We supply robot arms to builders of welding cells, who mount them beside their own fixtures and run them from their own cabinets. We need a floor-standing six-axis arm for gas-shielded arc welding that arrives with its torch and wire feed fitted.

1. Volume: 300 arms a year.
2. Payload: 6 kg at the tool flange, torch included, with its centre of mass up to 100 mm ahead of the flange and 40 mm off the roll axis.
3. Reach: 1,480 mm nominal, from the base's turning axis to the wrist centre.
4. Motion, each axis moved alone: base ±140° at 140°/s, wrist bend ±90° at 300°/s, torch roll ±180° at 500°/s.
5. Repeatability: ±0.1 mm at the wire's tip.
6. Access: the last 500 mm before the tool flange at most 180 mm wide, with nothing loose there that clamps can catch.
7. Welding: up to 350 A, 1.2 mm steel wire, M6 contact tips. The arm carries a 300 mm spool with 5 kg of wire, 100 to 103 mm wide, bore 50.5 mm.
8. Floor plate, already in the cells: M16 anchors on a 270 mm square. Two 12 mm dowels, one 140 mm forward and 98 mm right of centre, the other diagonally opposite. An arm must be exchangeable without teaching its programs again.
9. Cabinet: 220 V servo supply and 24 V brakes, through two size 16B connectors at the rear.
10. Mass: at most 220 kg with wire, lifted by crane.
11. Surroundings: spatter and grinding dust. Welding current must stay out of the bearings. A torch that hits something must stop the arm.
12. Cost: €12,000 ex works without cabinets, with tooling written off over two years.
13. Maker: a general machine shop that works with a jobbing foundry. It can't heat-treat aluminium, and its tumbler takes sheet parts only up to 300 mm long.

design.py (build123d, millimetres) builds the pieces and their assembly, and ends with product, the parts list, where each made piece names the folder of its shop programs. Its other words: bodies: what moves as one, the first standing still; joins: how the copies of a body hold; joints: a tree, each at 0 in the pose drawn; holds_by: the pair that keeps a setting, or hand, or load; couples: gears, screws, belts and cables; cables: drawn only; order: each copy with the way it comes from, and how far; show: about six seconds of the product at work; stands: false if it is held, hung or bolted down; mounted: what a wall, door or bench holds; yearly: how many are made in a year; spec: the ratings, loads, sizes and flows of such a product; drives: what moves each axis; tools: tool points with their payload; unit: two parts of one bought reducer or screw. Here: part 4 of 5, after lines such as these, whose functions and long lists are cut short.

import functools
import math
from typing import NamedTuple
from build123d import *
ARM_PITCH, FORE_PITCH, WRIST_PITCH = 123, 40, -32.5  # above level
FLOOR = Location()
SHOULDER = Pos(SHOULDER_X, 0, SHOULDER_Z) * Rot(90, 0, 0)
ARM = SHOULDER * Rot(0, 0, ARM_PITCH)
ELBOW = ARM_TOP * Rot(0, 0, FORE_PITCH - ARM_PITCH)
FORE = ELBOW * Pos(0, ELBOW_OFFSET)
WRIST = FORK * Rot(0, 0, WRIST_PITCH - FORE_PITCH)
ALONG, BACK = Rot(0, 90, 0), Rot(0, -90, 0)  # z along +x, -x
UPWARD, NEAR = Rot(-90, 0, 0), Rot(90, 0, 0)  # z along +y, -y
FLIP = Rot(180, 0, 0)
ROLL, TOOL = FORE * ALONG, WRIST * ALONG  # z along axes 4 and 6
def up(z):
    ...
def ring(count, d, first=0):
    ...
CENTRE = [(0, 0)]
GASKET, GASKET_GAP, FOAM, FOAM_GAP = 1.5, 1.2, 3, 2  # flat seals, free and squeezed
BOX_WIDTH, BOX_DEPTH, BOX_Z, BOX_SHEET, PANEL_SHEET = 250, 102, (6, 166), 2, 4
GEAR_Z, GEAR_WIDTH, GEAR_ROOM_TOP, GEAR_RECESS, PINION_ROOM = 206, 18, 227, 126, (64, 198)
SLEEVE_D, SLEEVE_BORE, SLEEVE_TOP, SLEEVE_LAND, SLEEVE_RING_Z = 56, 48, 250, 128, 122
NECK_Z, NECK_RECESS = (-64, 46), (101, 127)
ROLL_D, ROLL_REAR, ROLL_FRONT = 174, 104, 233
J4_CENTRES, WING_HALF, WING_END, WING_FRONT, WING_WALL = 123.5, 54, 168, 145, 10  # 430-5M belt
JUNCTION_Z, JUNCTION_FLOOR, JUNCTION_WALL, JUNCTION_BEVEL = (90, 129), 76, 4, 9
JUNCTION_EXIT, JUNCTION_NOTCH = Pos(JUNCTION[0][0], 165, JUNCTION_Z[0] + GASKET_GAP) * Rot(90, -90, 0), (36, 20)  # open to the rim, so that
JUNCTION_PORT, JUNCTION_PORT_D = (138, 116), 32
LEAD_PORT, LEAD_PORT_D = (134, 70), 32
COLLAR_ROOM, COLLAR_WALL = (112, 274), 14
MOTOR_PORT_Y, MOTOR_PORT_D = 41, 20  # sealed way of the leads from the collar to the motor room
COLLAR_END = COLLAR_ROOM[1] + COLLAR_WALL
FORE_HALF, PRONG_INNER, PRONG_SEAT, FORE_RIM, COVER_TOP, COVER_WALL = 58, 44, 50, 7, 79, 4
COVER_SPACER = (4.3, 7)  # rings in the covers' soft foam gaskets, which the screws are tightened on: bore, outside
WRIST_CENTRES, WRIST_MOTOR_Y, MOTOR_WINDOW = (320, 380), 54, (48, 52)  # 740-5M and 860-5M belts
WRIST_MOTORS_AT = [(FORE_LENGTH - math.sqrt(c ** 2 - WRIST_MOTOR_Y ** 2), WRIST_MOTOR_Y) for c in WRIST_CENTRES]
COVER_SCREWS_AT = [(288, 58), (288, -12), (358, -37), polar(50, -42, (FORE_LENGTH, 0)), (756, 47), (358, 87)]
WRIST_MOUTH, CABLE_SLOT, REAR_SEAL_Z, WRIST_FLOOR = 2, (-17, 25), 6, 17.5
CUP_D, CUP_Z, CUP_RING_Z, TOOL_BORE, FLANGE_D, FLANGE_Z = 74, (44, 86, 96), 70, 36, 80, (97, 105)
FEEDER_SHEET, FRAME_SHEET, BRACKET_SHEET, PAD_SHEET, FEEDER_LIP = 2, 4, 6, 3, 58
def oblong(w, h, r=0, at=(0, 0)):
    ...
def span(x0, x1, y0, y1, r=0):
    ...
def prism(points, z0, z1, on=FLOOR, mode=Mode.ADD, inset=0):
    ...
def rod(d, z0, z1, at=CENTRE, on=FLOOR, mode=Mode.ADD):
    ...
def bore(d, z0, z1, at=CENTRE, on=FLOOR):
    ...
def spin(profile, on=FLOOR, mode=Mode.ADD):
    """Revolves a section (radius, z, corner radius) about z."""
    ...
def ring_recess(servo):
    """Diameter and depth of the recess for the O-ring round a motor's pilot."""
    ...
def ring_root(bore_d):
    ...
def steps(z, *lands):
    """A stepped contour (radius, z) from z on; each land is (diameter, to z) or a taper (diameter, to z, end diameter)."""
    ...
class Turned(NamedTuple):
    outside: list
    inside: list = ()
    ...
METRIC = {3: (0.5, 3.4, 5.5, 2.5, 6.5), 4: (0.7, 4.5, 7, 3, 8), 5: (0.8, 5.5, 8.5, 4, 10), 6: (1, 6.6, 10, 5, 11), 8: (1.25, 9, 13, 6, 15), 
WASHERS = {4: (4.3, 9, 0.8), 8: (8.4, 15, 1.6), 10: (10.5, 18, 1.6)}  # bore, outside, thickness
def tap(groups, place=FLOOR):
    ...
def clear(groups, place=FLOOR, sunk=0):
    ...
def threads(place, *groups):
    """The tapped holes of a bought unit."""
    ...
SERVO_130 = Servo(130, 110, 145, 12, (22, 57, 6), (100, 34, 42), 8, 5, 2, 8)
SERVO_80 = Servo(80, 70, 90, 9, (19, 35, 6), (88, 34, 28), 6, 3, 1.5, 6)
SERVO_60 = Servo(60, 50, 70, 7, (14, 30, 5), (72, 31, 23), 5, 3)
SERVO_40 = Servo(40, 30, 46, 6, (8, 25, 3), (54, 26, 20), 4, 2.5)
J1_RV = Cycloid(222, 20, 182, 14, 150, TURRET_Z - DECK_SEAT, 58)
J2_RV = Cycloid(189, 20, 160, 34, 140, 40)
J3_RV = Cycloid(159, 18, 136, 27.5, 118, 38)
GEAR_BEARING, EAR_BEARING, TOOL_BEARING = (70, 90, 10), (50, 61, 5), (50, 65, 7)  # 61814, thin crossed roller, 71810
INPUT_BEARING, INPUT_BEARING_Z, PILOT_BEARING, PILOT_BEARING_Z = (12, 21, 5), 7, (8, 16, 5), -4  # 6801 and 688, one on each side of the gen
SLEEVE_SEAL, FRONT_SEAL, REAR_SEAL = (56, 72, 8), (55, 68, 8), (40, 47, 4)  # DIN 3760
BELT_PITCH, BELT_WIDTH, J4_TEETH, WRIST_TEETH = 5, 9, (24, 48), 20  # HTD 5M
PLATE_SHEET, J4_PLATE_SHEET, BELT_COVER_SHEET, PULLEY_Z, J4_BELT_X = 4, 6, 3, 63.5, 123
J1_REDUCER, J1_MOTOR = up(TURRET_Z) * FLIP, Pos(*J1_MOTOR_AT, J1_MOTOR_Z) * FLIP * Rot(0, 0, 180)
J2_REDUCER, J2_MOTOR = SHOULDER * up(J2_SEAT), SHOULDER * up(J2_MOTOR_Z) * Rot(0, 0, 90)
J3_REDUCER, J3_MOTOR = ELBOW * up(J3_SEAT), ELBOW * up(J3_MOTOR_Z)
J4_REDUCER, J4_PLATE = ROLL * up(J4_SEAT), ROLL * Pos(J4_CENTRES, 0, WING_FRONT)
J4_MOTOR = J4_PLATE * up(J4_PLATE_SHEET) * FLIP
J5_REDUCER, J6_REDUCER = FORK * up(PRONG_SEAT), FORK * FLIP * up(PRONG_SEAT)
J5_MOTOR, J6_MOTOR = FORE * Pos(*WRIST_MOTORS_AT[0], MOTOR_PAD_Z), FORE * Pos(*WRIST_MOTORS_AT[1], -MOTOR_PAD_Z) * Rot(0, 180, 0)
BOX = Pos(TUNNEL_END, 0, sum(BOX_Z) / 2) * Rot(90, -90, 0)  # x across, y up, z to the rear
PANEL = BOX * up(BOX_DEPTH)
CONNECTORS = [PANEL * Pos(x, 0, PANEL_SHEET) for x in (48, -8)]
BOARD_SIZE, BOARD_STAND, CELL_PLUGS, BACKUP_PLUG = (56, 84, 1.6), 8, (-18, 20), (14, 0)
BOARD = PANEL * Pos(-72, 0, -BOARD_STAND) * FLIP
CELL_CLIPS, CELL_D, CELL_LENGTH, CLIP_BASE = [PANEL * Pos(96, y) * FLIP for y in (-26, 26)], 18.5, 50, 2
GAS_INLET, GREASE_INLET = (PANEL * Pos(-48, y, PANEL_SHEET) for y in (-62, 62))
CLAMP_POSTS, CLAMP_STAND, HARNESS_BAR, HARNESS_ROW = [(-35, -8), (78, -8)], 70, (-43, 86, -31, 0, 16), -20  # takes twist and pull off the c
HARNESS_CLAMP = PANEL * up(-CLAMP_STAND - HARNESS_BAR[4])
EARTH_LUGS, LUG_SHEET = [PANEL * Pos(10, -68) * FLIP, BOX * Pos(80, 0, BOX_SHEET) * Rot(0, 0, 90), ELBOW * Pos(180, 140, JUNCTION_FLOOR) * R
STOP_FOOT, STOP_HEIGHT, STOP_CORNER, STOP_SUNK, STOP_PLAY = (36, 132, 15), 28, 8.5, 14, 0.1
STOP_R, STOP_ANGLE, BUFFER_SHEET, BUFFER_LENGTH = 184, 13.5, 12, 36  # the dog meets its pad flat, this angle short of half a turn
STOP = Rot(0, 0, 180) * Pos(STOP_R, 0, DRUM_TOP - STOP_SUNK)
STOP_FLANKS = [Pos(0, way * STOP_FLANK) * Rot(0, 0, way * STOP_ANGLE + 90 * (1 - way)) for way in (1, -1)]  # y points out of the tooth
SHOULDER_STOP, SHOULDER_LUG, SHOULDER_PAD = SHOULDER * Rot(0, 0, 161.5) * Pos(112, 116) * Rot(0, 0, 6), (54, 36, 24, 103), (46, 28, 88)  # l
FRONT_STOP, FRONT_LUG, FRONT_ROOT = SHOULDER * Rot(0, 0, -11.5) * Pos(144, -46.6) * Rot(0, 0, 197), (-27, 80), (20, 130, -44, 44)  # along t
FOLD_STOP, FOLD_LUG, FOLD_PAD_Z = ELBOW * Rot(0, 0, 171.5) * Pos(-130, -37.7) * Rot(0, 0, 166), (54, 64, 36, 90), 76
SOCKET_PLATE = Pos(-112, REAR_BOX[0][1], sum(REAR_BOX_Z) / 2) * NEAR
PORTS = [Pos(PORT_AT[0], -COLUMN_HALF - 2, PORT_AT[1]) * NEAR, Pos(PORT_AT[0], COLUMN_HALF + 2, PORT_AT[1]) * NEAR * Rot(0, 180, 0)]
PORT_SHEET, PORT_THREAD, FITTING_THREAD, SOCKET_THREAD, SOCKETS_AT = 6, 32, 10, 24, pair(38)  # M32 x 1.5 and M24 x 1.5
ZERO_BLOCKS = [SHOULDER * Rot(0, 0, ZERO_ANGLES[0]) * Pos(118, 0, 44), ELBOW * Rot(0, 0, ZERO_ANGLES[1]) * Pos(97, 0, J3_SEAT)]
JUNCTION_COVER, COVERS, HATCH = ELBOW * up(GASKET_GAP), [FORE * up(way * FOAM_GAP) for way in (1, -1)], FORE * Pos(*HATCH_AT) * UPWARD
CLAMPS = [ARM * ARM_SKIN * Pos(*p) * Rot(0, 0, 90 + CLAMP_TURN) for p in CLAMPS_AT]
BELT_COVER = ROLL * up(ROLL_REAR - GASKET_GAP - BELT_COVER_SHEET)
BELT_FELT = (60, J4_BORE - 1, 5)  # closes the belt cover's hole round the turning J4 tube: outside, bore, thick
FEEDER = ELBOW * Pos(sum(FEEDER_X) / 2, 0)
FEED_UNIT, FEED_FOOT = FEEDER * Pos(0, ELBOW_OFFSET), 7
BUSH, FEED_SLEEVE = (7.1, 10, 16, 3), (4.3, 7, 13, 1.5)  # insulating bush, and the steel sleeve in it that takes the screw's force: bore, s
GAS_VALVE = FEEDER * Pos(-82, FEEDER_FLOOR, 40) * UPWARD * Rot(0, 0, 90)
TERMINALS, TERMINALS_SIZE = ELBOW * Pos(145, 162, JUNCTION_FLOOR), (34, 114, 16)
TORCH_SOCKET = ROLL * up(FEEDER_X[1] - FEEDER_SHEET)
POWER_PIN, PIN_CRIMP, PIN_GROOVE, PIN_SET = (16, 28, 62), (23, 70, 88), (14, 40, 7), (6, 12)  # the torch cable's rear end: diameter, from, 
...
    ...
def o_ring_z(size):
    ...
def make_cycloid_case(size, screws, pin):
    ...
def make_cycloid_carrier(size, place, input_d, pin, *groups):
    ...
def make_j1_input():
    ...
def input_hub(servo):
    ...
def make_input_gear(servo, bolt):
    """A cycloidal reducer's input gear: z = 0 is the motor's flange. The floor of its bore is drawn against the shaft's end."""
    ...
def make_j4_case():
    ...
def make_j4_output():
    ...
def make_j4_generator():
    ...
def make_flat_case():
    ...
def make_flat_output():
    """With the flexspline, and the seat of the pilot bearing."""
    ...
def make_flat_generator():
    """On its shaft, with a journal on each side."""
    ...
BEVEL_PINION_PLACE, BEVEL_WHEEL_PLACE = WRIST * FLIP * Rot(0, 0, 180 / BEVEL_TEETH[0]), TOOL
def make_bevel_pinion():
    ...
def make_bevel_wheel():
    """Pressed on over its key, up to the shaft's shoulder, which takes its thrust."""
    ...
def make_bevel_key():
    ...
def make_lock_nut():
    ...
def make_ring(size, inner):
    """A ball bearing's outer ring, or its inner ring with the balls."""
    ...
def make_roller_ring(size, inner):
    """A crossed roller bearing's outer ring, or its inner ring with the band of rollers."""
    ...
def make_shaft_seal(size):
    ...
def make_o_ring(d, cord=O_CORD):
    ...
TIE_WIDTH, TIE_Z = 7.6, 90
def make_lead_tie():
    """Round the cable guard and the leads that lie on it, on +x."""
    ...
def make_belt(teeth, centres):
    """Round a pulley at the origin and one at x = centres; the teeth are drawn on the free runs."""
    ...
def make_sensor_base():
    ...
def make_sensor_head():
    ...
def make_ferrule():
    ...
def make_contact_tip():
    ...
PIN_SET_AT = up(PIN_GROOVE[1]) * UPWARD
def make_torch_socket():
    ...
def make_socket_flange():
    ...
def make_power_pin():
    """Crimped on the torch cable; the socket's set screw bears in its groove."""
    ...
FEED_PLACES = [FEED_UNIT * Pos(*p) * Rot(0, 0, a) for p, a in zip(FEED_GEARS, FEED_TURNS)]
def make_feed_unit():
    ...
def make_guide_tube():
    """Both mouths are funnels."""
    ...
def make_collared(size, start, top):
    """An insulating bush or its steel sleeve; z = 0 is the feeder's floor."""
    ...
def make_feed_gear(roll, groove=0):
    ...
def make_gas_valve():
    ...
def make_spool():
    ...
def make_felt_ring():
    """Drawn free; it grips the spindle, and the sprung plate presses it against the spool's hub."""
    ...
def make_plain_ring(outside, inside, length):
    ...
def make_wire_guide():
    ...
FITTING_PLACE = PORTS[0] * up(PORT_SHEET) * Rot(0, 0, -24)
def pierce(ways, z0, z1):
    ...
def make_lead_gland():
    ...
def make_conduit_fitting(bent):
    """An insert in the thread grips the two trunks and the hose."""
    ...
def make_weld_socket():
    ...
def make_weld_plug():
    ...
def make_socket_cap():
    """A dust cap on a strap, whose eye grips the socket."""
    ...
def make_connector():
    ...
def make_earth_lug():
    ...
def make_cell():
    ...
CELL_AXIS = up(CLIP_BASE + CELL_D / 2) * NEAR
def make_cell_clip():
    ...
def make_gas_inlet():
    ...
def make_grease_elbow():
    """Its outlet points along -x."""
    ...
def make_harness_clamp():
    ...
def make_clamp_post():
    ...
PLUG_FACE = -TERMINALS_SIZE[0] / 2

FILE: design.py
def make_terminal_block():
    w, length, h = TERMINALS_SIZE
    with BuildPart() as part:
        prism(oblong(w, length, 2), 0, h)
        prism(span(PLUG_FACE, PLUG_FACE + 9, -14, 20, 1), h, h + 9)  # plugs of the wrist's leads
        prism(span(PLUG_FACE, PLUG_FACE + 9, -5, 20, 1), h + 9, h + 17)  # plugs of sensor, valve and feed motor
        bore(3.5, h - 4, h, [(x, y) for x in (-2, 12) for y in range(-20, 41, 6)])
        clear(TERMINAL_SCREWS, TERMINALS, h)
    return part.part


def hexagon(across, z0, z1, mode=Mode.ADD):
    prism(ring(6, across / math.cos(math.radians(30))), z0, z1, mode=mode)


def make_box_post():
    with BuildPart() as part:
        hexagon(10, 0, BOX_DEPTH - BOX_SHEET)
        rod(6, -BOX_POSTS.length, 0)
        tap(PANEL_SCREWS._replace(at=CENTRE), BOX * up(BOX_SHEET))
    return part.part


def make_standoff():
    with BuildPart() as part:
        rod(STANDOFF_HOLE, 0, BOARD_STAND + PANEL_SHEET)
        bore(3, 0, BOARD_STAND + PANEL_SHEET)
    return part.part


def make_buffer_pad():
    return plate(oblong(BUFFER_LENGTH, STOP_HEIGHT - STOP_FOOT[2], 1), BUFFER_SHEET)


def make_shoulder_buffer():
    return plate(oblong(*SHOULDER_PAD[:2], 3), BUFFER_SHEET)


def make_grommet(hole, wall, ways=None):
    """With ways, it is tight in its hole, and seals and grips each lead."""
    with BuildPart() as part:
        spin(Turned(steps(-wall - 2, (hole + 4, -wall), (hole + 0.4 * bool(ways), 0), (hole + 4, 2))).section())
        pierce(ways or [(0, 0, hole - 4)], -wall - 2, 2)
    return part.part


def make_junction_grommet():
    """It stands on the gasket, and the cover's notch comes down over it."""
    (w, h), wall = JUNCTION_NOTCH, JUNCTION_WALL + 1
    with BuildPart() as part:
        prism(span(-w / 2, w / 2, 0, h), -wall, 0)
        for z in (0, -wall - 2):
            prism(span(-w / 2 - 2, w / 2 + 2, 0, h + 2), z, z + 2)
        pierce(EXIT_WAYS, -wall - 2, 2)
    return part.part


@functools.cache
def make_dowel(d, length):
    with BuildPart() as part:
        spin(Turned(steps(0, (d, length)), edge=d / 10).section())
    return part.part


@functools.cache
def make_diamond_pin(d, length):
    """Half of it is the round shank; the head has four flats, which leave a land on +y and on -y."""
    land, waist = DIAMOND_LAND * d / 2, DIAMOND_WAIST * d / 2
    with BuildPart() as part:
        spin(Turned(steps(0, (d + DIAMOND_OVER[d], length / 2), (d - DIAMOND_UNDER, length)), edge=d / 10).section())
        for way in (1, -1):
            prism([(way * x, way * y) for x, y in ((land, d / 2), (waist, 0), (land, -d / 2), (d, -d / 2), (d, d / 2))], length / 2, length, mode=Mode.SUBTRACT)
    return part.part


@functools.cache
def make_washer(m):
    inside, outside, thick = WASHERS[m]
    with BuildPart() as part:
        spin(span(inside / 2, outside / 2, 0, thick))
    return part.part


def make_insert():
    with BuildPart() as part:
        spin(span(SENSOR_SCREWS.m / 2, INSERT[0] / 2, -INSERT[2], 0))
    return part.part


def make_thumb_screw():
    with BuildPart() as part:
        spin(Turned(steps(-THUMB_SCREWS[0].length, (THUMB_SCREWS[0].m, 0), (8, 6), (16, 9.5)), edge=0.4).section())
    return part.part


@functools.cache
def make_screw(m, length):
    with BuildPart() as part:
        spin([(0, -length), (m / 2, -length), (m / 2, 0), (METRIC[m][2] / 2, 0), (METRIC[m][2] / 2, 0.9 * m), (METRIC[m][2] / 2 - 0.1 * m, m), (0, m)])
        hexagon(METRIC[m][3], m / 2, m, Mode.SUBTRACT)
    return part.part


def make_sunk_screw(m, length):
    with BuildPart() as part:
        spin([(0, -length), (m / 2, -length), (m / 2, (m - SUNK_HEAD) / 2), (SUNK_HEAD / 2, 0), (0, 0)])
        hexagon(2, -1.1, 0, Mode.SUBTRACT)
    return part.part


@functools.cache
def make_set_screw(m, length):
    with BuildPart() as part:
        rod(m, -length, 0)
        hexagon(m / 2, -0.4 * length, 0, Mode.SUBTRACT)
    return part.part


def make_nut():
    with BuildPart() as part:
        hexagon(18, 0, 6)
        bore(GUIDE_THREAD, 0, 6)
    return part.part


# ================================================================ assembly
SCREW_GROUPS = {
    "base": [J1_CARRIER, SLEEVE_SCREWS, STOP_SCREWS, PANEL_SCREWS, *POST_SCREWS, BOARD_SCREWS, *CONNECTOR_SCREWS, *CELL_SCREWS, *EARTH_SCREWS[:2]],
    "centre gear": [GEAR_SCREWS],
    "J2 rotor": DRAW_BOLTS[:1],
    "J3 rotor": DRAW_BOLTS[1:],
    "turret": [J1_CASE, J1_MOTOR_SCREWS, J2_CASE, J2_MOTOR_SCREWS, SOCKET_SCREWS, *PORT_SCREWS, ZERO_SCREWS[0], SPOOL_FOOT_SCREWS, SPINDLE_SCREWS, KEEPER_SCREW, HOOD_SCREWS],
    "lower arm": [J2_HUB, J2_HUB_INNER, J3_HUB, *CLAMP_SCREWS],
    "elbow": [J3_CASE, J3_MOTOR_SCREWS, J4_CASE, J4_MOTOR_SCREWS, J4_PLATE_SCREWS, BELT_COVER_SCREWS, JUNCTION_SCREWS, TERMINAL_SCREWS, EARTH_SCREWS[2], ZERO_SCREWS[1],
              BRACKET_SCREWS, FRAME_SCREWS, FEED_SCREWS, VALVE_SCREWS, TORCH_SOCKET_SCREWS, *SHELL_SCREWS],
    "J4 input": [J4_PULLEY_SCREWS],
    "forearm": [J4_OUTPUT, J4_TUBE_SCREWS, GUARD_SCREWS, *COVER_SCREWS, HATCH_SCREWS, *FLAT_CASES, *WRIST_PLATE_SCREWS, *WRIST_MOTOR_SCREWS],
    "wrist": [EAR_SCREWS, CUP_SCREWS],
    "bevel pinion": [BEVEL_SCREWS, TRUNNION_SCREWS],
    "torch": [INSULATOR_SCREWS, SENSOR_SCREWS],
}
ALL_SCREWS = [group for groups in SCREW_GROUPS.values() for group in groups]
PIN_GROUPS = {  # body, and the piece that they are pressed into
    ("base", "Base-1"): [J1_CARRIER_PIN],
    ("turret", "Turret-1"): [J1_CASE_PIN, J2_CASE_PIN, ZERO_PINS[0]],
    ("turret", "Spool spindle-1"): [KEEPER_PIN],
    ("lower arm", "Lower arm-1"): [J2_HUB_PIN, J3_HUB_PIN],
    ("elbow", "Elbow housing-1"): [J3_CASE_PIN, J4_CASE_PIN, ZERO_PINS[1]],
    ("forearm", "Forearm-1"): [J4_OUTPUT_PIN, *FLAT_PINS],
    ("wrist", "Wrist housing-1"): [EAR_PIN],
    ("bevel pinion", "Trunnion-1"): [TRUNNION_PIN],
    ("torch", "Tool flange-1"): [FLANGE_PIN],
    ("torch", "Insulator-1"): [SENSOR_PIN],
    ("torch", "Torch body-1"): [NECK_PIN],
}
ALL_PINS = [group for groups in PIN_GROUPS.values() for group in groups]
MOTORS = [J1_MOTOR, J2_MOTOR, J3_MOTOR, J4_MOTOR, J5_MOTOR, J6_MOTOR]
SERVOS = [SERVO_130, SERVO_130, SERVO_80, SERVO_60, SERVO_40, SERVO_40]
SET_SCREWS = [p * size.set_at * up(key_top(size.shaft) + size.set_screw[1]) for p, size in ((J4_MOTOR_PULLEY_PLACE, J4_MOTOR_PULLEY), *((p, WRIST_PULLEY) for p in WRIST_PULLEY_PLACES))]
PINION_SET_PLACE = J1_ROTOR * up(PINION_SET[0]) * ALONG * up(key_top(SERVO_130.shaft) + PINION_SET[2])
PLUG_PLACES = [p for group in (J1_PLUGS, J2_PLUGS, J3_PLUGS) for p in group.places()]
O_RINGS = {"J1": ring_root(J1_RV.pilot), "J2": ring_root(J2_RV.pilot), "J3": ring_root(J3_RV.pilot), "Sleeve": ring_root(J1_RV.hole), "Cup": ring_root(CUP_D)}
MOTOR_RINGS = [place * up(ring_recess(servo)[1] / 2) for place, servo in zip(MOTORS[:3], SERVOS)]
BUFFER_PADS = [STOP * side * up((STOP_FOOT[2] + STOP_HEIGHT) / 2) * UPWARD for side in STOP_FLANKS]
SHOULDER_BUFFERS = [stop * Pos(0, BUFFER_SHEET, z) * NEAR for stop, z in ((SHOULDER_STOP, SHOULDER_PAD[2]), (FRONT_STOP, SHOULDER_PAD[2]), (FOLD_STOP, FOLD_PAD_Z))]
FEED_POSTS = [FEED_SCREWS.on * Pos(*p) for p in FEED_SCREWS.at]
FLAT_UNITS, EAR_BEARING_PLACE = (J5_REDUCER, J6_REDUCER), RETAINER_SCREWS.on * up(-EAR_BEARING[2])
PIN_SET_PLACE = TORCH_SOCKET * PIN_SET_AT * up(PIN_GROOVE[0] / 2 + PIN_SET[1])
SOCKETS = [SOCKET_PLATE * Pos(*p, PORT_SHEET) for p in SOCKETS_AT]
JUNCTION_FITTING = JUNCTION_COVER * Pos(*JUNCTION_PORT, JUNCTION_Z[1] + 5) * Rot(0, 0, -90)
NECK_PORT, MOTOR_PORT = ELBOW * Pos(*LEAD_PORT, NECK_Z[0] + 8), ROLL * Pos(0, MOTOR_PORT_Y, COLLAR_END)
GREASE_ELBOW = GREASE_THREAD.places()[0]
GUIDE_TUBES = [FEED_UNIT * side * up(GUIDE_TUBE[3]) for side in (ALONG, BACK)]
NUTS = [p * up(-z) * FLIP for p, z in ((GUIDES[0], BRACKET_SHEET), (GUIDES[1], FRAME_SHEET), (GAS_INLET, PANEL_SHEET), *((s, SOCKET_BACK + LINK_SHEET) for s in SOCKETS), (GREASE_INLET, PANEL_SHEET))]
WRIST_BELTS = [FORE * Pos(*p, z) * Rot(0, 0, math.degrees(math.asin(-WRIST_MOTOR_Y / c))) for p, c, z in zip(WRIST_MOTORS_AT, WRIST_CENTRES, (PULLEY_Z + 1.5, -PULLEY_Z - 1.5 - BELT_WIDTH))]
TORCH_PIN_PLACE = TOOL * TORCH_PIN_AT * up(TORCH_PIN_FLOOR + TORCH_PIN[1])
FEEDER_PORT_PLACE = FEEDER * FEEDER_PORT[0] * up(-FEEDER_SHEET)


def at(places, piece):
    return [place * piece for place in places]


def screws(m, length):
    return at([p for g in ALL_SCREWS if (g.m, g.length) == (m, length) for p in g.places()], make_screw(m, length))


def washers(m):
    return at([g.on * Pos(*p, g.grip) for g in ALL_SCREWS if g.washer and g.m == m for p in g.at], make_washer(m))


def dowels(d, length, diamond=False):
    return at([p for g in ALL_PINS if (g.d, g.length, g.diamond) == (d, length, diamond) for p in g.places()], (make_diamond_pin if diamond else make_dowel)(d, length))


if __name__ == "__main__":
    assembly = Compound(children=[
        FLOOR * make_base(),  # Base-1
        BOX * make_connector_box(),  # Connector box-1
        *at(BOX_POSTS.places(), make_box_post()),  # Box post
        PANEL * make_connector_panel(),  # Connector panel-1
        CONNECTORS[0] * make_connector(),  # Power connector-1
        CONNECTORS[1] * make_connector(),  # Signal connector-1
        *at(EARTH_LUGS, make_earth_lug()),  # Earth lug
        *at([BOARD * Pos(*p, -BOARD_STAND - PANEL_SHEET) for p in BOARD_SCREWS.at], make_standoff()),  # Standoff
        BOARD * make_battery_board(),  # Battery board-1
        *at([p * CELL_AXIS for p in CELL_CLIPS], make_cell()),  # Cell
        *at(CELL_CLIPS, make_cell_clip()),  # Cell clip
        GAS_INLET * make_gas_inlet(),  # Gas inlet-1
        GREASE_INLET * make_gas_inlet(),  # Grease inlet-1
        GREASE_ELBOW * make_grease_elbow(),  # Grease elbow-1
        PANEL * up(-FOAM / 2) * make_panel_gasket(),  # Panel gasket-1
        *at([PANEL * Pos(*p) for p in CLAMP_POSTS], make_clamp_post()),  # Clamp post
        HARNESS_CLAMP * make_harness_clamp(),  # Harness clamp-1
        STOP * make_stop_block(),  # Stop block-1
        *at(BUFFER_PADS, make_buffer_pad()),  # Buffer pad
        FLOOR * make_cable_sleeve(),  # Cable sleeve-1
        *at(LINERS, make_sleeve_liner()),  # Sleeve liner
        up(SLEEVE_RING_Z) * make_o_ring(O_RINGS["Sleeve"]),  # Sleeve O-ring-1
        J1_REDUCER * make_cycloid_case(J1_RV, J1_CASE, J1_CASE_PIN),  # J1 reducer case-1
        J1_REDUCER * make_cycloid_carrier(J1_RV, J1_REDUCER, GEAR_SPIGOT[0], J1_CARRIER_PIN, J1_CARRIER),  # J1 reducer carrier-1
        J1_REDUCER * make_j1_input(),  # J1 reducer input-1
        J1_REDUCER * up(o_ring_z(J1_RV)) * make_o_ring(O_RINGS["J1"]),  # J1 O-ring-1
        GEAR_PLACE * make_centre_gear(),  # Centre gear-1
        up(GEAR_ROOM_TOP) * make_ring(GEAR_BEARING, True),  # Gear bearing inner-1
        up(GEAR_ROOM_TOP) * make_ring(GEAR_BEARING, False),  # Gear bearing outer-1
        up(SLEEVE_SEAL_TOP) * FLIP * make_shaft_seal(SLEEVE_SEAL),  # Sleeve seal-1
        J1_ROTOR * make_pinion(),  # J1 pinion-1
        PINION_SET_PLACE * make_set_screw(*PINION_SET[1:]),  # Pinion set screw-1
        FLOOR * make_turret(),  # Turret-1
        *at(MOTORS[:2], make_stator(SERVO_130)),  # Stator 130
        *at(MOTORS[:2], make_brake(SERVO_130)),  # Brake 130
        *at(MOTORS[:2], make_encoder(SERVO_130)),  # Encoder 130
        *at([J1_ROTOR, J2_MOTOR], make_rotor(SERVO_130)),  # Rotor 130
        *at(MOTOR_RINGS[:2], make_o_ring(SERVO_130.pilot, SERVO_130.cord)),  # Motor O-ring 130
        J2_REDUCER * make_cycloid_case(J2_RV, J2_CASE, J2_CASE_PIN),  # J2 reducer case-1
        J2_REDUCER * make_cycloid_carrier(J2_RV, J2_REDUCER, input_hub(SERVO_130), J2_HUB_PIN, J2_HUB, J2_HUB_INNER),  # J2 reducer carrier-1
        J2_MOTOR * make_input_gear(SERVO_130, DRAW_BOLTS[0]),  # J2 reducer input-1
        J2_REDUCER * up(o_ring_z(J2_RV)) * make_o_ring(O_RINGS["J2"]),  # J2 O-ring-1
        SOCKET_PLATE * make_socket_plate(),  # Socket plate-1
        *at(SOCKETS, make_weld_socket()),  # Welding socket
        SOCKET_PLATE * up(PORT_SHEET - SOCKET_BACK - LINK_SHEET) * make_socket_link(),  # Socket link-1
        SOCKETS[0] * make_weld_plug(),  # Welding plug-1
        SOCKETS[0] * make_socket_cap(),  # Socket cap-1
        *at(PORTS, make_port_plate()),  # Port plate
        FITTING_PLACE * make_conduit_fitting(True),  # Conduit elbow-1
        PORTS[1] * up(PORT_SHEET) * make_lead_gland(),  # Lead gland-1
        JUNCTION_FITTING * make_conduit_fitting(False),  # Conduit fitting-1
        *at(ZERO_BLOCKS, make_zero_block()),  # Zero block
        *at(SHOULDER_BUFFERS, make_shoulder_buffer()),  # Shoulder buffer
        *at(PLUG_PLACES, make_set_screw(J1_PLUGS.m, J1_PLUGS.length)),  # Grease plug
        FLOOR * make_spool_bracket(),  # Spool bracket-1
        SPINDLE * make_spool_spindle(),  # Spool spindle-1
        SPINDLE * make_spool(),  # Wire spool-1
        SPINDLE * up(SPINDLE_LENGTH) * make_spool_keeper(),  # Spool keeper-1
        HOOD * make_spool_hood(),  # Spool hood-1
        SPINDLE * up(BRAKE_Z - FELT_GAP / 2) * make_felt_ring(),  # Brake felt-1
        SPINDLE * up(BRAKE_Z) * make_brake_plate(),  # Brake plate-1
        SPINDLE * up(BRAKE_Z + BRAKE_SHEET) * make_plain_ring(*BRAKE_SPRING),  # Brake spring-1
        *at(GUIDES, make_wire_guide()),  # Wire guide
        *at(NUTS, make_nut()),  # Nut M12

        ARM * make_lower_arm(),  # Lower arm-1
        *at(CLAMPS, make_cable_clamp()),  # Cable clamp
        *at([p for group in HUB_PLUGS for p in group.places()], make_set_screw(HUB_PLUGS[0].m, HUB_PLUGS[0].length)),  # Hub plug
        ELBOW * make_elbow_housing(),  # Elbow housing-1
        J3_REDUCER * make_cycloid_case(J3_RV, J3_CASE, J3_CASE_PIN),  # J3 reducer case-1
        J3_REDUCER * make_cycloid_carrier(J3_RV, J3_REDUCER, input_hub(SERVO_80), J3_HUB_PIN, J3_HUB),  # J3 reducer carrier-1
        J3_MOTOR * make_input_gear(SERVO_80, DRAW_BOLTS[1]),  # J3 reducer input-1
        J3_REDUCER * up(o_ring_z(J3_RV)) * make_o_ring(O_RINGS["J3"]),  # J3 O-ring-1
        J3_MOTOR * make_stator(SERVO_80),  # Stator 80-1
        J3_MOTOR * make_brake(SERVO_80),  # Brake 80-1
        J3_MOTOR * make_encoder(SERVO_80),  # Encoder 80-1
        J3_MOTOR * make_rotor(SERVO_80),  # Rotor 80-1
        MOTOR_RINGS[2] * make_o_ring(SERVO_80.pilot, SERVO_80.cord),  # Motor O-ring 80-1
        JUNCTION_COVER * make_junction_cover(),  # Junction cover-1
        ELBOW * up(JUNCTION_Z[0] + GASKET_GAP / 2) * make_junction_gasket(),  # Junction gasket-1
        ELBOW * JUNCTION_EXIT * make_junction_grommet(),  # Junction grommet-1
        NECK_PORT * make_grommet(LEAD_PORT_D, 8, NECK_WAYS),  # Neck grommet-1
        TERMINALS * make_terminal_block(),  # Terminal block-1
        J4_REDUCER * make_j4_case(),  # J4 reducer case-1
        J4_REDUCER * make_j4_output(),  # J4 reducer output-1
        J4_REDUCER * make_j4_generator(),  # J4 wave generator-1
        J4_PULLEY_PLACE * make_j4_pulley(),  # J4 pulley-1
        ROLL * make_j4_tube(),  # J4 tube-1
        GUARD * make_cable_guard(),  # Cable guard-1
        GUARD * up(TIE_Z) * Rot(0, 0, 90) * make_lead_tie(),  # Lead tie-1
        MOTOR_PORT * make_grommet(MOTOR_PORT_D, COLLAR_WALL, MOTOR_WAYS),  # Motor grommet-1
        J4_PLATE * make_j4_motor_plate(),  # J4 motor plate-1
        J4_MOTOR * make_stator(SERVO_60),  # Stator 60-1
        J4_MOTOR * make_brake(SERVO_60),  # Brake 60-1
        J4_MOTOR * make_encoder(SERVO_60),  # Encoder 60-1
        J4_MOTOR * make_rotor(SERVO_60),  # Rotor 60-1
        J4_MOTOR_PULLEY_PLACE * make_j4_motor_pulley(),  # J4 motor pulley-1
        ROLL * up(J4_BELT_X + 0.5) * make_belt(J4_TEETH[::-1], J4_CENTRES),  # J4 belt-1
        BELT_COVER * make_belt_cover(),  # Belt cover-1
        ROLL * up(ROLL_REAR - GASKET_GAP / 2) * make_belt_gasket(),  # Belt gasket-1
        BELT_COVER * up(BELT_COVER_SHEET) * make_plain_ring(*BELT_FELT),  # Belt felt-1
        FEEDER_BRACKET * make_feeder_bracket(),  # Feeder bracket-1
        FEED_SCREWS.on * make_feeder_pad(),  # Feeder pad-1
        *at(FEED_POSTS, make_collared(BUSH, 0.5, FEED_SCREWS.grip - FEED_SLEEVE[3])),  # Insulating bush
        *at(FEED_POSTS, make_collared(FEED_SLEEVE, 0, FEED_SCREWS.grip)),  # Spacer sleeve
        FEEDER * make_feeder_frame(),  # Feeder frame-1
        FEEDER_PORT_PLACE * make_grommet(FEEDER_PORT[1], FRAME_SHEET),  # Feeder grommet-1
        FEED_UNIT * make_feed_unit(),  # Feed unit-1
        FEED_PLACES[0] * make_feed_gear(False),  # Feed pinion-1
        *at(FEED_PLACES[1:3], make_feed_gear(True, 1.1)),  # Drive roll
        *at(FEED_PLACES[3:], make_feed_gear(True, 0.1)),  # Pressure roll
        *at(GUIDE_TUBES, make_guide_tube()),  # Guide tube
        GAS_VALVE * make_gas_valve(),  # Gas valve-1
        TORCH_SOCKET * make_torch_socket(),  # Torch socket-1
        TORCH_SOCKET * make_socket_flange(),  # Socket flange-1
        TORCH_SOCKET * make_power_pin(),  # Power pin-1
        PIN_SET_PLACE * make_set_screw(*PIN_SET),  # Cable set screw-1
        *at([FEEDER, FEEDER * Rot(0, 180, 0)], make_feeder_cover()),  # Feeder cover
        *at([p for group in THUMB_SCREWS for p in group.places()], make_thumb_screw()),  # Thumb screw
        FORE * make_forearm(),  # Forearm-1
        COVERS[0] * make_near_cover(),  # Near cover-1
        COVERS[1] * make_far_cover(),  # Far cover-1
        *at([FORE * up(way * (FORE_HALF + FOAM_GAP / 2)) for way in (1, -1)], make_cover_gasket()),  # Cover gasket
        *at([group.on * Pos(*p) for group in COVER_SCREWS for p in group.at], make_plain_ring(*COVER_SPACER[::-1], FOAM_GAP)),  # Cover spacer
        HATCH * up(GASKET_GAP) * make_motor_hatch(),  # Motor hatch-1
        HATCH * up(GASKET_GAP / 2) * make_hatch_gasket(),  # Hatch gasket-1
        *at(MOTORS[4:], make_wrist_motor_plate()),  # Wrist motor plate
        *at(MOTORS[4:], make_stator(SERVO_40)),  # Stator 40
        *at(MOTORS[4:], make_brake(SERVO_40)),  # Brake 40
        *at(MOTORS[4:], make_encoder(SERVO_40)),  # Encoder 40
        *at(MOTORS[4:], make_rotor(SERVO_40)),  # Rotor 40
        *at(WRIST_PULLEY_PLACES, make_wrist_pulley()),  # Wrist pulley
        *at(SET_SCREWS, make_set_screw(*WRIST_PULLEY.set_screw)),  # Pulley set screw
        WRIST_BELTS[0] * make_belt((WRIST_TEETH, WRIST_TEETH), WRIST_CENTRES[0]),  # J5 belt-1
        WRIST_BELTS[1] * make_belt((WRIST_TEETH, WRIST_TEETH), WRIST_CENTRES[1]),  # J6 belt-1
        J5_REDUCER * make_flat_case(),  # J5 reducer case-1
        J5_OUTPUT * make_flat_output(),  # J5 reducer output-1
        J5_REDUCER * make_flat_generator(),  # J5 wave generator-1
        J6_REDUCER * make_flat_case(),  # J6 reducer case-1
        J6_OUTPUT * make_flat_output(),  # J6 reducer output-1
        J6_REDUCER * make_flat_generator(),  # J6 wave generator-1
        *at(FLAT_UNITS, make_input_cap()),  # Input cap
        *at([p * up(INPUT_BEARING_Z) for p in FLAT_UNITS], make_ring(INPUT_BEARING, True)),  # Input bearing inner
        *at([p * up(INPUT_BEARING_Z) for p in FLAT_UNITS], make_ring(INPUT_BEARING, False)),  # Input bearing outer
        *at([p * up(PILOT_BEARING_Z) for p in FLAT_UNITS], make_ring(PILOT_BEARING, True)),  # Pilot bearing inner
        *at([p * up(PILOT_BEARING_Z) for p in FLAT_UNITS], make_ring(PILOT_BEARING, False)),  # Pilot bearing outer
        WRIST * make_wrist_housing(),  # Wrist housing-1
        *at([group.places()[0] for group in WRIST_PLUGS], make_set_screw(WRIST_PLUGS[0].m, WRIST_PLUGS[0].length)),  # Wrist plug
        WRIST * FLIP * make_trunnion(),  # Trunnion-1
        WRIST * FLIP * up(BEVEL_BACK) * make_pinion_shim(),  # Pinion shim-1
        EAR_BEARING_PLACE * make_roller_ring(EAR_BEARING, True),  # Ear bearing inner-1
        EAR_BEARING_PLACE * make_roller_ring(EAR_BEARING, False),  # Ear bearing outer-1
        RETAINER_SCREWS.on * make_ear_retainer(),  # Ear retainer-1
        *at(RETAINER_SCREWS.places(), make_sunk_screw(RETAINER_SCREWS.m, RETAINER_SCREWS.length)),  # Retainer screw
        BEVEL_PINION_PLACE * make_bevel_pinion(),  # Bevel pinion-1
        BEVEL_WHEEL_PLACE * make_bevel_wheel(),  # Bevel wheel-1
        TOOL * BEVEL_KEY_AT * make_bevel_key(),  # Bevel key-1
        TOOL * up(CUP_Z[0]) * make_lock_nut(),  # Lock nut-1
        TOOL * make_bearing_spacer(),  # Bearing spacer-1
        CUP_SCREWS.on * make_cup_shim(),  # Cup shim-1
        TOOL * make_bearing_cup(),  # Bearing cup-1
        TOOL * up(CUP_RING_Z) * make_o_ring(O_RINGS["Cup"]),  # Cup O-ring-1
        *at([TOOL * up(z) for z in TOOL_BEARINGS_Z], make_ring(TOOL_BEARING, True)),  # Tool bearing inner
        *at([TOOL * up(z) for z in TOOL_BEARINGS_Z], make_ring(TOOL_BEARING, False)),  # Tool bearing outer
        TOOL * up(CUP_Z[2]) * FLIP * make_shaft_seal(FRONT_SEAL),  # Front seal-1
        TOOL * up(REAR_SEAL_Z) * make_shaft_seal(REAR_SEAL),  # Rear seal-1
        TOOL * make_tool_flange(),  # Tool flange-1
        TOOL * make_insulator(),  # Insulator-1
        *at([SENSOR_SCREWS.on * Pos(*p) for p in SENSOR_SCREWS.at], make_insert()),  # Thread insert
        TOOL * make_sensor_base(),  # Sensor base-1
        TOOL * make_sensor_head(),  # Sensor head-1
        TOOL * make_torch_body(),  # Torch body-1
        TORCH_PIN_PLACE * make_set_screw(*TORCH_PIN),  # Torch set screw-1
        TOOL * make_ferrule(),  # Cable ferrule-1
        WRIST * make_conductor(),  # Conductor-1
        WRIST * make_neck_sleeve(),  # Neck sleeve-1
        WRIST * make_torch_neck(),  # Torch neck-1
        TIP * make_tip_holder(),  # Tip holder-1
        TIP * make_contact_tip(),  # Contact tip-1
        TIP * make_nozzle_bush(),  # Nozzle bush-1
        TIP * make_nozzle_nut(),  # Nozzle nut-1
        TIP * make_nozzle(),  # Nozzle-1
        *dowels(3, 6),  # Dowel 3x6
        *dowels(3, 8),  # Dowel 3x8
        *dowels(3, 14),  # Dowel 3x14
        *dowels(4, 8),  # Dowel 4x8
        *dowels(6, 12),  # Dowel 6x12
        *dowels(3, 8, diamond=True),  # Diamond pin 3x8
        *dowels(6, 12, diamond=True),  # Diamond pin 6x12
        *dowels(8, 16, diamond=True),  # Diamond pin 8x16
        *washers(4),  # Washer M4
        *washers(8),  # Washer M8
        *washers(10),  # Washer M10
        *screws(3, 6),  # Screw M3x6
        *screws(3, 8),  # Screw M3x8
        *screws(3, 16),  # Screw M3x16
        *screws(3, 25),  # Screw M3x25
        *screws(4, 6),  # Screw M4x6
        *screws(4, 8),  # Screw M4x8
        *screws(4, 10),  # Screw M4x10
        *screws(4, 12),  # Screw M4x12
        *screws(4, 14),  # Screw M4x14
        *screws(4, 16),  # Screw M4x16
        *screws(4, 20),  # Screw M4x20
        *screws(5, 12),  # Screw M5x12
        *screws(5, 14),  # Screw M5x14
        *screws(5, 20),  # Screw M5x20
        *screws(5, 25),  # Screw M5x25
        *screws(5, 35),  # Screw M5x35
        *screws(6, 10),  # Screw M6x10
        *screws(6, 12),  # Screw M6x12
        *screws(6, 16),  # Screw M6x16
        *screws(6, 20),  # Screw M6x20
        *screws(6, 25),  # Screw M6x25
        *screws(6, 30),  # Screw M6x30
        *screws(6, 65),  # Screw M6x65
        *screws(8, 20),  # Screw M8x20
        *screws(8, 25),  # Screw M8x25
        *screws(8, 30),  # Screw M8x30
        *screws(8, 35),  # Screw M8x35
        *screws(10, 20),  # Screw M10x20
        *screws(10, 30),  # Screw M10x30
        *screws(10, 35),  # Screw M10x35
    ])


# ================================================================ product
def point(place, *p):
    return tuple((place * Pos(*(p or (0, 0, 0)))).position)


def way(place, sign=1):
    return tuple(Plane(place).z_dir * sign)


def copies(name, *numbers):
    return [f"{name}-{n}" for n in numbers]


def ones(*names):
    return [f"{name}-1" for name in names]


def numbered(groups, among, name):
    """The copies of these groups, counted through all groups of the same name."""
    names = []
    for group in groups:
        alike = [g for g in among if name(g) == name(group)]
        before = sum(len(g.at) for g in alike[:[g is group for g in alike].index(True)])
        names += copies(name(group), *range(before + 1, before + len(group.at) + 1))
    return names


def screw_names(*groups):
    return numbered(groups, ALL_SCREWS, lambda g: f"Screw M{g.m}x{g.length}")


def washer_names(*groups):
    return numbered([g for g in groups if g.washer], [g for g in ALL_SCREWS if g.washer], lambda g: f"Washer M{g.m}")


def pin_names(*groups):
    return numbered(groups, ALL_PINS, lambda g: g.name)


def motor(k, *parts):
    """The copies of axis k's motor."""
    servo = SERVOS[k - 1]
    return [f"{part} {servo.frame}-{SERVOS[:k].count(servo)}" for part in parts or ("Stator", "Brake", "Encoder", "Rotor")]


def motor_case(k):
    return motor(k, "Stator", "Brake", "Encoder")


def made(material, finish, *names, **more):
    return {name: {"folder": name.lower().replace(" ", "_"), "material": material, "finish": finish, **more} for name in names}


def unit(bought, material, **parts):
    """The pieces of one bought unit: name=(grams, finish, threads)."""
    return {name.replace("_", " "): {"bought": bought, "material": material, "grams": p[0], "finish": p[1], **({"threads": p[2]} if p[2:] else {})} for name, p in parts.items()}


def servo_unit(size, name, grams):
    return {f"{part} {size.frame}": {"bought": f"AC servo motor {name}, {size.frame} flange, 220 V, with shaft seal, 24 V brake and 23-bit absolute encoder", "material": "steel", "grams": round(grams * share), "finish": finish,
                                     **({"threads": threads(FLOOR, *shaft_thread(size))} if part == "Rotor" and size.end else {})}
            for part, share, finish in (("Stator", 0.56, BLACK), ("Brake", 0.18, BLACK), ("Encoder", 0.04, "black plastic"), ("Rotor", 0.22, "steel"))}


def thread(male, d, pitch, z0, z1, at=(0, 0)):
    return {"male": male, "d": d, "pitch": pitch, "from": [*at, z0], "to": [*at, z1]}


def thread_in(place, male, d, pitch, depth):
    """A thread that runs down place's z from its origin."""
    return {"male": male, "d": d, "pitch": pitch, "from": point(place), "to": point(place, 0, 0, -depth)}


def put(names, place=FLOOR, travel=60, sign=1):
    return {"put": [names] if isinstance(names, str) else names, "from": way(place, sign), "travel": travel}


def first(*names):
    return {"put": list(names)}


def drive_in(*groups):
    return [put(names, g.on, g.length + 4) for g in groups for names in (washer_names(g), screw_names(g)) if names]


def press_in(*groups):
    return [put(pin_names(g), g.on, g.length + 4) for g in groups]


def group(name, *steps):
    return {"group": name, "steps": list(steps)}


def wound(name):
    return {"put": [name], "in_place": "wound"}


def stretched(name):
    return {"put": [name], "in_place": "opened"}


def hinge(name, on, moves, place, limits=None, sign=1):
    return {"name": name, "type": "hinge", "on": on, "moves": moves, "at": point(place), "axis": way(place, sign), **({"range": limits} if limits else {})}


def cable(d, finish, *stations):
    """Each station is (body, place, point), with a direction in that place's frame where the cable is held."""
    points = [Vector(point(s[1], *s[2])) for s in stations]
    through = []
    for k, (body, place, p, *held) in enumerate(stations):
        chords = [(b - a).normalized() for a, b in zip(points[max(k - 1, 0):k + 1], points[max(k, 1):k + 2])]
        heading = Vector(point(place, *held[0])) - place.position if held else chords[0] + chords[-1]
        through.append([body, tuple(points[k]), tuple(heading.normalized())])
    return {"d": d, "finish": finish, "through": through}


WHITE, BLACK, STEEL, ALU = "#ecebee paint", "#161618 paint", "steel", "aluminium"
RUBBER, PALE_BRASS = "#2b2b2d rubber", "#e4d0a8 brass"
J1_RATIO, J2_RATIO, J3_RATIO, J4_RATIO, J5_RATIO, J6_RATIO = 32.54, 129, 126, 50, 80, 50  # of the reducers alone
J2_POSE, J3_POSE, J5_POSE = ARM_PITCH - 90, FORE_PITCH - ARM_PITCH + 90, WRIST_PITCH - FORE_PITCH
FEED_WHEELS = ["Feed pinion-1", *copies("Drive roll", 1, 2), *copies("Pressure roll", 1, 2)]
THREAD_INSERTS = copies("Thread insert", *range(1, len(SENSOR_SCREWS.at) + 1))
SUNK_SCREWS = copies("Retainer screw", *range(1, len(RETAINER_SCREWS.at) + 1))
COVER_SPACERS = [copies("Cover spacer", *range(k * len(COVER_SCREWS_AT) + 1, (k + 1) * len(COVER_SCREWS_AT) + 1)) for k in (0, 1)]
TORCH_SOCKET_UNIT = "central torch socket, 350 A, for a 16 power pin, with gas nipple, in its insulating flange with sleeve"
SWAN_NECK = "air-cooled swan neck for a 350 A robot torch, 30 degrees: conductor, sleeve and jacket, bent as one"

bodies = {
    "base": ones("Base"),
    "turret": [*ones("Turret", "J1 reducer case", "J1 O-ring", "Gear bearing outer", "Sleeve seal", "J2 reducer case", "J2 O-ring", "Socket plate", "Welding plug", "Socket cap", "Conduit elbow",
                     "Lead gland", "Zero block", "Shoulder buffer", "Spool bracket", "Spool spindle", "Spool keeper", "Spool hood", "Brake felt", "Brake plate", "Brake spring", "Wire guide", "Socket link"), *copies("Nut M12", 1, 4, 5),
               *motor_case(1), *motor_case(2), *copies("Welding socket", 1, 2), *copies("Port plate", 1, 2), *copies("Grease plug", 1, 2, 3, 4), *copies("Motor O-ring 130", 1, 2), "Shoulder buffer-2"],
    "centre gear": ones("Centre gear", "J1 reducer input", "Gear bearing inner"),
    "J1 rotor": [*motor(1, "Rotor"), *ones("J1 pinion", "Pinion set screw")],
    "J2 rotor": [*motor(2, "Rotor"), "J2 reducer input-1"],
    "spool": ones("Wire spool"),
    "lower arm": [*ones("Lower arm", "J2 reducer carrier", "J3 reducer carrier"), *copies("Cable clamp", 1, 2), *copies("Hub plug", 1, 2)],
    "elbow": [*ones("Elbow housing", "J3 reducer case", "J3 O-ring", "Junction cover", "J4 reducer case", "J4 motor plate", "J4 belt", "Belt cover", "Feeder bracket", "Feeder pad", "Feeder frame",
                    "Feeder grommet", "Junction grommet", "Neck grommet", "Feed unit", "Gas valve", "Torch socket", "Socket flange", "Power pin", "Cable set screw"), *motor_case(3), *motor_case(4), *copies("Feeder cover", 1, 2), *copies("Grease plug", 5, 6),
              "Conduit fitting-1", "Junction gasket-1", "Belt gasket-1", "Belt felt-1", "Shoulder buffer-3", *copies("Guide tube", 1, 2), *copies("Thumb screw", 1, 2, 3, 4), "Zero block-2", "Wire guide-2", "Nut M12-2", "Terminal block-1", "Earth lug-3", "Motor O-ring 80-1",
              *copies("Insulating bush", 1, 2, 3, 4), *copies("Spacer sleeve", 1, 2, 3, 4)],
    "J3 rotor": [*motor(3, "Rotor"), "J3 reducer input-1"],
    "J4 input": ones("J4 wave generator", "J4 pulley"),
    "J4 rotor": [*motor(4, "Rotor"), *ones("J4 motor pulley", "Pulley set screw")],
    **{f"feed {k}": [name] for k, name in enumerate(FEED_WHEELS)},
    "forearm": [*ones("Forearm", "J4 reducer output", "J4 tube", "Near cover", "Far cover", "J5 belt", "J6 belt", "J5 reducer case", "J6 reducer case"),
                *ones("Cable guard", "Lead tie", "Motor grommet", "Motor hatch", "Hatch gasket"), *copies("Cover gasket", 1, 2), *COVER_SPACERS[0], *COVER_SPACERS[1],
                *copies("Input cap", 1, 2), *copies("Input bearing outer", 1, 2),
                *motor_case(5), *motor_case(6), *copies("Wrist motor plate", 1, 2)],
    "J5 rotor": [*motor(5, "Rotor"), "Wrist pulley-1", "Pulley set screw-2"],
    "J5 input": ["J5 wave generator-1", "Wrist pulley-2", "Pulley set screw-3", "Input bearing inner-1", "Pilot bearing inner-1"],
    "J6 rotor": [*motor(6, "Rotor"), "Wrist pulley-3", "Pulley set screw-4"],
    "J6 input": ["J6 wave generator-1", "Wrist pulley-4", "Pulley set screw-5", "Input bearing inner-2", "Pilot bearing inner-2"],
    "wrist": [*ones("Wrist housing", "J5 reducer output", "Pilot bearing outer", "Ear bearing outer", "Ear retainer", "Bearing cup", "Cup shim", "Cup O-ring", "Front seal", "Rear seal"),
              *SUNK_SCREWS, *copies("Wrist plug", 1, 2), *copies("Tool bearing outer", 1, 2)],
    "bevel pinion": [*ones("Bevel pinion", "Pinion shim", "Trunnion", "Ear bearing inner", "J6 reducer output"), "Pilot bearing outer-2"],
    "torch": [*ones("Tool flange", "Bevel wheel", "Insulator", "Sensor base", "Sensor head", "Torch body", "Torch set screw", "Cable ferrule", "Conductor", "Neck sleeve", "Torch neck",
                    "Tip holder", "Contact tip", "Nozzle bush", "Nozzle nut", "Nozzle"),
              *copies("Tool bearing inner", 1, 2), *ones("Lock nut", "Bearing spacer", "Bevel key"), *THREAD_INSERTS],
}
for body_name, body_screws in SCREW_GROUPS.items():
    bodies[body_name] += screw_names(*body_screws) + washer_names(*body_screws)
for (body_name, _), body_pins in PIN_GROUPS.items():
    bodies[body_name] += pin_names(*body_pins)


def wrist_drive(k):
    """Axis 5 or 6: the motor on its plate, its pulleys and its belt."""
    n, place, reducer = k - 5, MOTORS[k - 1], (J5_REDUCER, J6_REDUCER)[k - 5]
    return [group(f"J{k} motor", first(*motor(k)), put(f"Wrist motor plate-{n + 1}", place, 30), *drive_in(WRIST_MOTOR_SCREWS[n]),
                  put(f"Wrist pulley-{2 * n + 1}", place, 20), put(f"Pulley set screw-{2 * n + 2}", SET_SCREWS[2 * n + 1], 16)),
            put(f"@J{k} motor", place, 130), *drive_in(WRIST_PLATE_SCREWS[n]),
            put(f"Wrist pulley-{2 * n + 2}", reducer, 20), put(f"Pulley set screw-{2 * n + 3}", SET_SCREWS[2 * n + 2], 16), wound(f"J{k} belt-1")]


def reducer_parts(k, *parts):
    return [f"J{k} {part}-1" for part in parts or ("reducer case", "reducer carrier", "reducer input")]


def strain_wave(k):
    return reducer_parts(k, "reducer case", "reducer output", "wave generator")


def bearing(name, n=1):
    return [f"{name} bearing inner-{n}", f"{name} bearing outer-{n}"]


def flat_unit(k, output_screws):
    """The reducer of axis 5 or 6: its output is screwed to the wrist, then the wave generator goes in on its bearings, and the cap closes it."""
    n, place = k - 4, FLAT_UNITS[k - 5]
    case, output, generator = strain_wave(k)
    return [put([case, output], place, 40), *drive_in(output_screws),
            group(f"J{k} generator", first(generator), put(bearing("Input", n), place, 24), put(bearing("Pilot", n), place, 10, -1)),
            put(f"@J{k} generator", place, 30), put(f"Input cap-{n}", place, 30), *drive_in(FLAT_CASES[k - 5])]


def geared_motor(k, travel):
    """The motor of axis 2 or 3 gets its input gear and draw bolt on the bench."""
    place = MOTORS[k - 1]
    return [group(f"J{k} motor", first(*motor(k)), put(f"J{k} reducer input-1", place), *drive_in(DRAW_BOLTS[k - 2])), put(f"@J{k} motor", place, travel, -1)]


order = [
    first("Base-1"), *press_in(J1_CARRIER_PIN),
    group("stop", first("Stop block-1"), *(put(f"Buffer pad-{k + 1}", p, 10) for k, p in enumerate(BUFFER_PADS))),
    put("@stop"), *drive_in(STOP_SCREWS),
    group("J1 drive", first(*reducer_parts(1)), stretched("J1 O-ring-1"), put("Centre gear-1"), *drive_in(GEAR_SCREWS), put(bearing("Gear"))),
    group("turret", first("Turret-1"), *press_in(J1_CASE_PIN, J2_CASE_PIN, ZERO_PINS[0]), put("Sleeve seal-1", FLIP, 100), put("@J1 drive", FLIP, 100), *drive_in(J1_CASE)),
    put("@turret", travel=100), *drive_in(J1_CARRIER),
    group("sleeve", first("Cable sleeve-1"), *(put(f"Sleeve liner-{k + 1}", p, 90) for k, p in enumerate(LINERS)), stretched("Sleeve O-ring-1")), put("@sleeve", FLIP, 270), *drive_in(SLEEVE_SCREWS), put("Grease elbow-1", FLIP, 110),
    put(copies("Grease plug", 1, 2), travel=20),
    group("J1 motor", first(*motor(1)), put("J1 pinion-1", J1_MOTOR), put("Pinion set screw-1", PINION_SET_PLACE, 20)),
    put("Motor O-ring 130-1", travel=12), put("@J1 motor", travel=200), *drive_in(J1_MOTOR_SCREWS),
    group("J2 drive", first(*reducer_parts(2)[:2]), stretched("J2 O-ring-1")),

    put("@J2 drive", SHOULDER, 90), *drive_in(J2_CASE), put(copies("Grease plug", 3, 4), SHOULDER, 40, -1),
    put("Motor O-ring 130-2", SHOULDER, 40, -1), *geared_motor(2, 130), *drive_in(J2_MOTOR_SCREWS),
    put("Zero block-1", SHOULDER), *drive_in(ZERO_SCREWS[0]), *(put(f"Shoulder buffer-{k + 1}", p, 20) for k, p in enumerate(SHOULDER_BUFFERS[:2])),
    put("Port plate-1", PORTS[0]), *drive_in(PORT_SCREWS[0]), put("Conduit elbow-1", PORTS[0]),
    put("Port plate-2", PORTS[1]), *drive_in(PORT_SCREWS[1]), put("Lead gland-1", PORTS[1]),
    group("sockets", first("Socket plate-1"), put(copies("Welding socket", 1, 2), SOCKET_PLATE), put("Socket link-1", NUTS[3]), put(copies("Nut M12", 4, 5), NUTS[3])),
    put("@sockets", SOCKET_PLATE), *drive_in(SOCKET_SCREWS), put("Socket cap-1", SOCKET_PLATE), put("Welding plug-1", SOCKET_PLATE),
    group("arm", first("Lower arm-1"), *press_in(J2_HUB_PIN, J3_HUB_PIN)), put("@arm", SHOULDER), *drive_in(J2_HUB, J2_HUB_INNER),
    # wrist and forearm, on the bench
    group("bearing cup", first("Bearing cup-1"), stretched("Cup O-ring-1"), put(bearing("Tool", 2), TOOL, 30), put("Front seal-1", TOOL, 20), put("Tool flange-1", TOOL, 150),
          put("Bearing spacer-1", TOOL, 120, -1), put(bearing("Tool", 1), TOOL, 100, -1), put("Lock nut-1", TOOL, 100, -1),
          put("Bevel key-1", TOOL * BEVEL_KEY_AT, 10), put("Bevel wheel-1", TOOL, 100, -1)),
    group("pinion", first("Trunnion-1"), *press_in(TRUNNION_PIN), put(bearing("Ear"), WRIST, 20, -1), put("Pinion shim-1", WRIST, 20), put("Bevel pinion-1", WRIST, 20), *drive_in(TRUNNION_SCREWS)),
    group("wrist", first("Wrist housing-1"), *press_in(EAR_PIN), put("Rear seal-1", TOOL, 100), put("Cup shim-1", TOOL, 20), put("@bearing cup", TOOL, 140), *drive_in(CUP_SCREWS),
          put("@pinion", WRIST, 40, -1), put("Ear retainer-1", WRIST, 20, -1), put(SUNK_SCREWS, WRIST, 12, -1), *(put(f"Wrist plug-{k + 1}", plug.on, 12) for k, plug in enumerate(WRIST_PLUGS))),
    group("J4 drive", first(*strain_wave(4)), put("J4 tube-1", ROLL, 160), *drive_in(J4_TUBE_SCREWS)),
    group("forearm", first("Forearm-1"), *press_in(J4_OUTPUT_PIN, *FLAT_PINS), put("Motor grommet-1", ROLL, 60, -1), put("Cable guard-1", ROLL, 60, -1), *drive_in(GUARD_SCREWS),
          put("@J4 drive", ROLL, 200, -1), *drive_in(J4_OUTPUT), put("@wrist", TOOL, 130), *flat_unit(5, EAR_SCREWS), *flat_unit(6, BEVEL_SCREWS), *wrist_drive(5), *wrist_drive(6),
          put("Hatch gasket-1", HATCH, 20), put("Motor hatch-1", HATCH, 20), *drive_in(HATCH_SCREWS), put("Cover gasket-1", FORE, 30), put("Cover gasket-2", FORE, 30, -1),
          put(COVER_SPACERS[0], FORE, 10), put(COVER_SPACERS[1], FORE, 10, -1), put("Near cover-1", FORE, 30), put("Far cover-1", FORE, 30, -1), *drive_in(*COVER_SCREWS)),
    # elbow, on the bench
    group("J3 drive", first(*reducer_parts(3)[:2]), stretched("J3 O-ring-1")),
    group("J4 motor", first(*motor(4)), put("J4 motor plate-1", J4_MOTOR, 40), *drive_in(J4_MOTOR_SCREWS), put("J4 motor pulley-1", J4_MOTOR, 20), put("Pulley set screw-1", SET_SCREWS[0], 16)),
    group("elbow", first("Elbow housing-1"), *press_in(J3_CASE_PIN, J4_CASE_PIN, ZERO_PINS[1]), put("@J3 drive", ELBOW, 90), *drive_in(J3_CASE), put(copies("Grease plug", 5, 6), ELBOW, 50, -1),
          put("Motor O-ring 80-1", ELBOW, 40, -1), *geared_motor(3, 130), *drive_in(J3_MOTOR_SCREWS), put("Zero block-2", ELBOW), *drive_in(ZERO_SCREWS[1]), put("Shoulder buffer-3", SHOULDER_BUFFERS[2], 20), put("@J4 motor", ROLL, 60), *drive_in(J4_PLATE_SCREWS)),
    put("@elbow", ELBOW, 40, -1), *drive_in(J3_HUB), put(copies("Hub plug", 1, 2), ELBOW),
    put("@forearm", ROLL, 200), *drive_in(J4_CASE), put("J4 pulley-1", ROLL, 60, -1), *drive_in(J4_PULLEY_SCREWS), wound("J4 belt-1"),
    put("Belt gasket-1", ROLL, 40, -1), group("belt lid", first("Belt cover-1"), put("Belt felt-1", ROLL, 10)), put("@belt lid", ROLL, 40, -1), *drive_in(BELT_COVER_SCREWS), {"put": ["Lead tie-1"], "in_place": "tied"},
    put("Terminal block-1", ELBOW), *drive_in(TERMINAL_SCREWS), put("Earth lug-3", ELBOW), *drive_in(EARTH_SCREWS[2]),
    put("Neck grommet-1", ELBOW, 14, -1), put("Junction gasket-1", ELBOW), put("Junction grommet-1", ELBOW),
    group("junction lid", first("Junction cover-1"), put("Conduit fitting-1", ELBOW)), put("@junction lid", ELBOW), *drive_in(JUNCTION_SCREWS),
    # base box
    put("Connector box-1", BOX), put(copies("Box post", 1, 2, 3, 4), BOX, 120), put("Earth lug-2", BOX, 120), *drive_in(EARTH_SCREWS[1]),
    group("panel", first("Connector panel-1"), put(copies("Standoff", 1, 2, 3, 4), PANEL, 20), put(ones("Power connector", "Signal connector"), PANEL, 30), *drive_in(*CONNECTOR_SCREWS),
          put("Earth lug-1", BOARD, 20), *drive_in(EARTH_SCREWS[0]),
          put("Battery board-1", BOARD, 20), *drive_in(BOARD_SCREWS), put("Gas inlet-1", PANEL), put("Nut M12-3", BOARD, 30),
          put(copies("Cell clip", 1, 2), BOARD, 30), *drive_in(*CELL_SCREWS), put("Cell-1", FLIP), put("Cell-2"),
          put("Grease inlet-1", PANEL), put("Nut M12-6", BOARD, 30), put("Panel gasket-1", BOARD, 40),
          put(copies("Clamp post", 1, 2), BOARD, 30), *drive_in(POST_SCREWS[0]), put("Harness clamp-1", BOARD, 20), *drive_in(POST_SCREWS[1])),
    put("@panel", PANEL, 100), *drive_in(PANEL_SCREWS),
    # welding equipment
    group("feed unit", first("Feed unit-1", *FEED_WHEELS), put(copies("Insulating bush", 1, 2, 3, 4), FEEDER_BRACKET, 16), put(copies("Spacer sleeve", 1, 2, 3, 4), FEEDER_BRACKET, 18)),
    group("feeder", first("Feeder frame-1"), put("Feeder grommet-1", ROLL, 12), put("Gas valve-1", GAS_VALVE, 220), *drive_in(VALVE_SCREWS),
          put("Feeder pad-1", FEEDER_BRACKET, 220), put("@feed unit", FEEDER_BRACKET, 220), *drive_in(FEED_SCREWS),
          put(ones("Torch socket", "Socket flange"), ROLL, 44), *drive_in(TORCH_SOCKET_SCREWS), put("Wire guide-2", GUIDES[1], 20), put("Nut M12-2", NUTS[1], 14),
          *(put(f"Guide tube-{k + 1}", p, 260) for k, p in enumerate(GUIDE_TUBES)), put("Power pin-1", ROLL, 40), put("Cable set screw-1", PIN_SET_PLACE, 16)),
    put("Feeder bracket-1", FEEDER_BRACKET, 12), *drive_in(BRACKET_SCREWS), put("@feeder", FEEDER_BRACKET), *drive_in(FRAME_SCREWS),
    put("Feeder cover-1", ELBOW, 100), put("Feeder cover-2", ELBOW, 100, -1), *drive_in(*SHELL_SCREWS), *(put(copies("Thumb screw", 2 * k + 1, 2 * k + 2), g.on, 10) for k, g in enumerate(THUMB_SCREWS)),
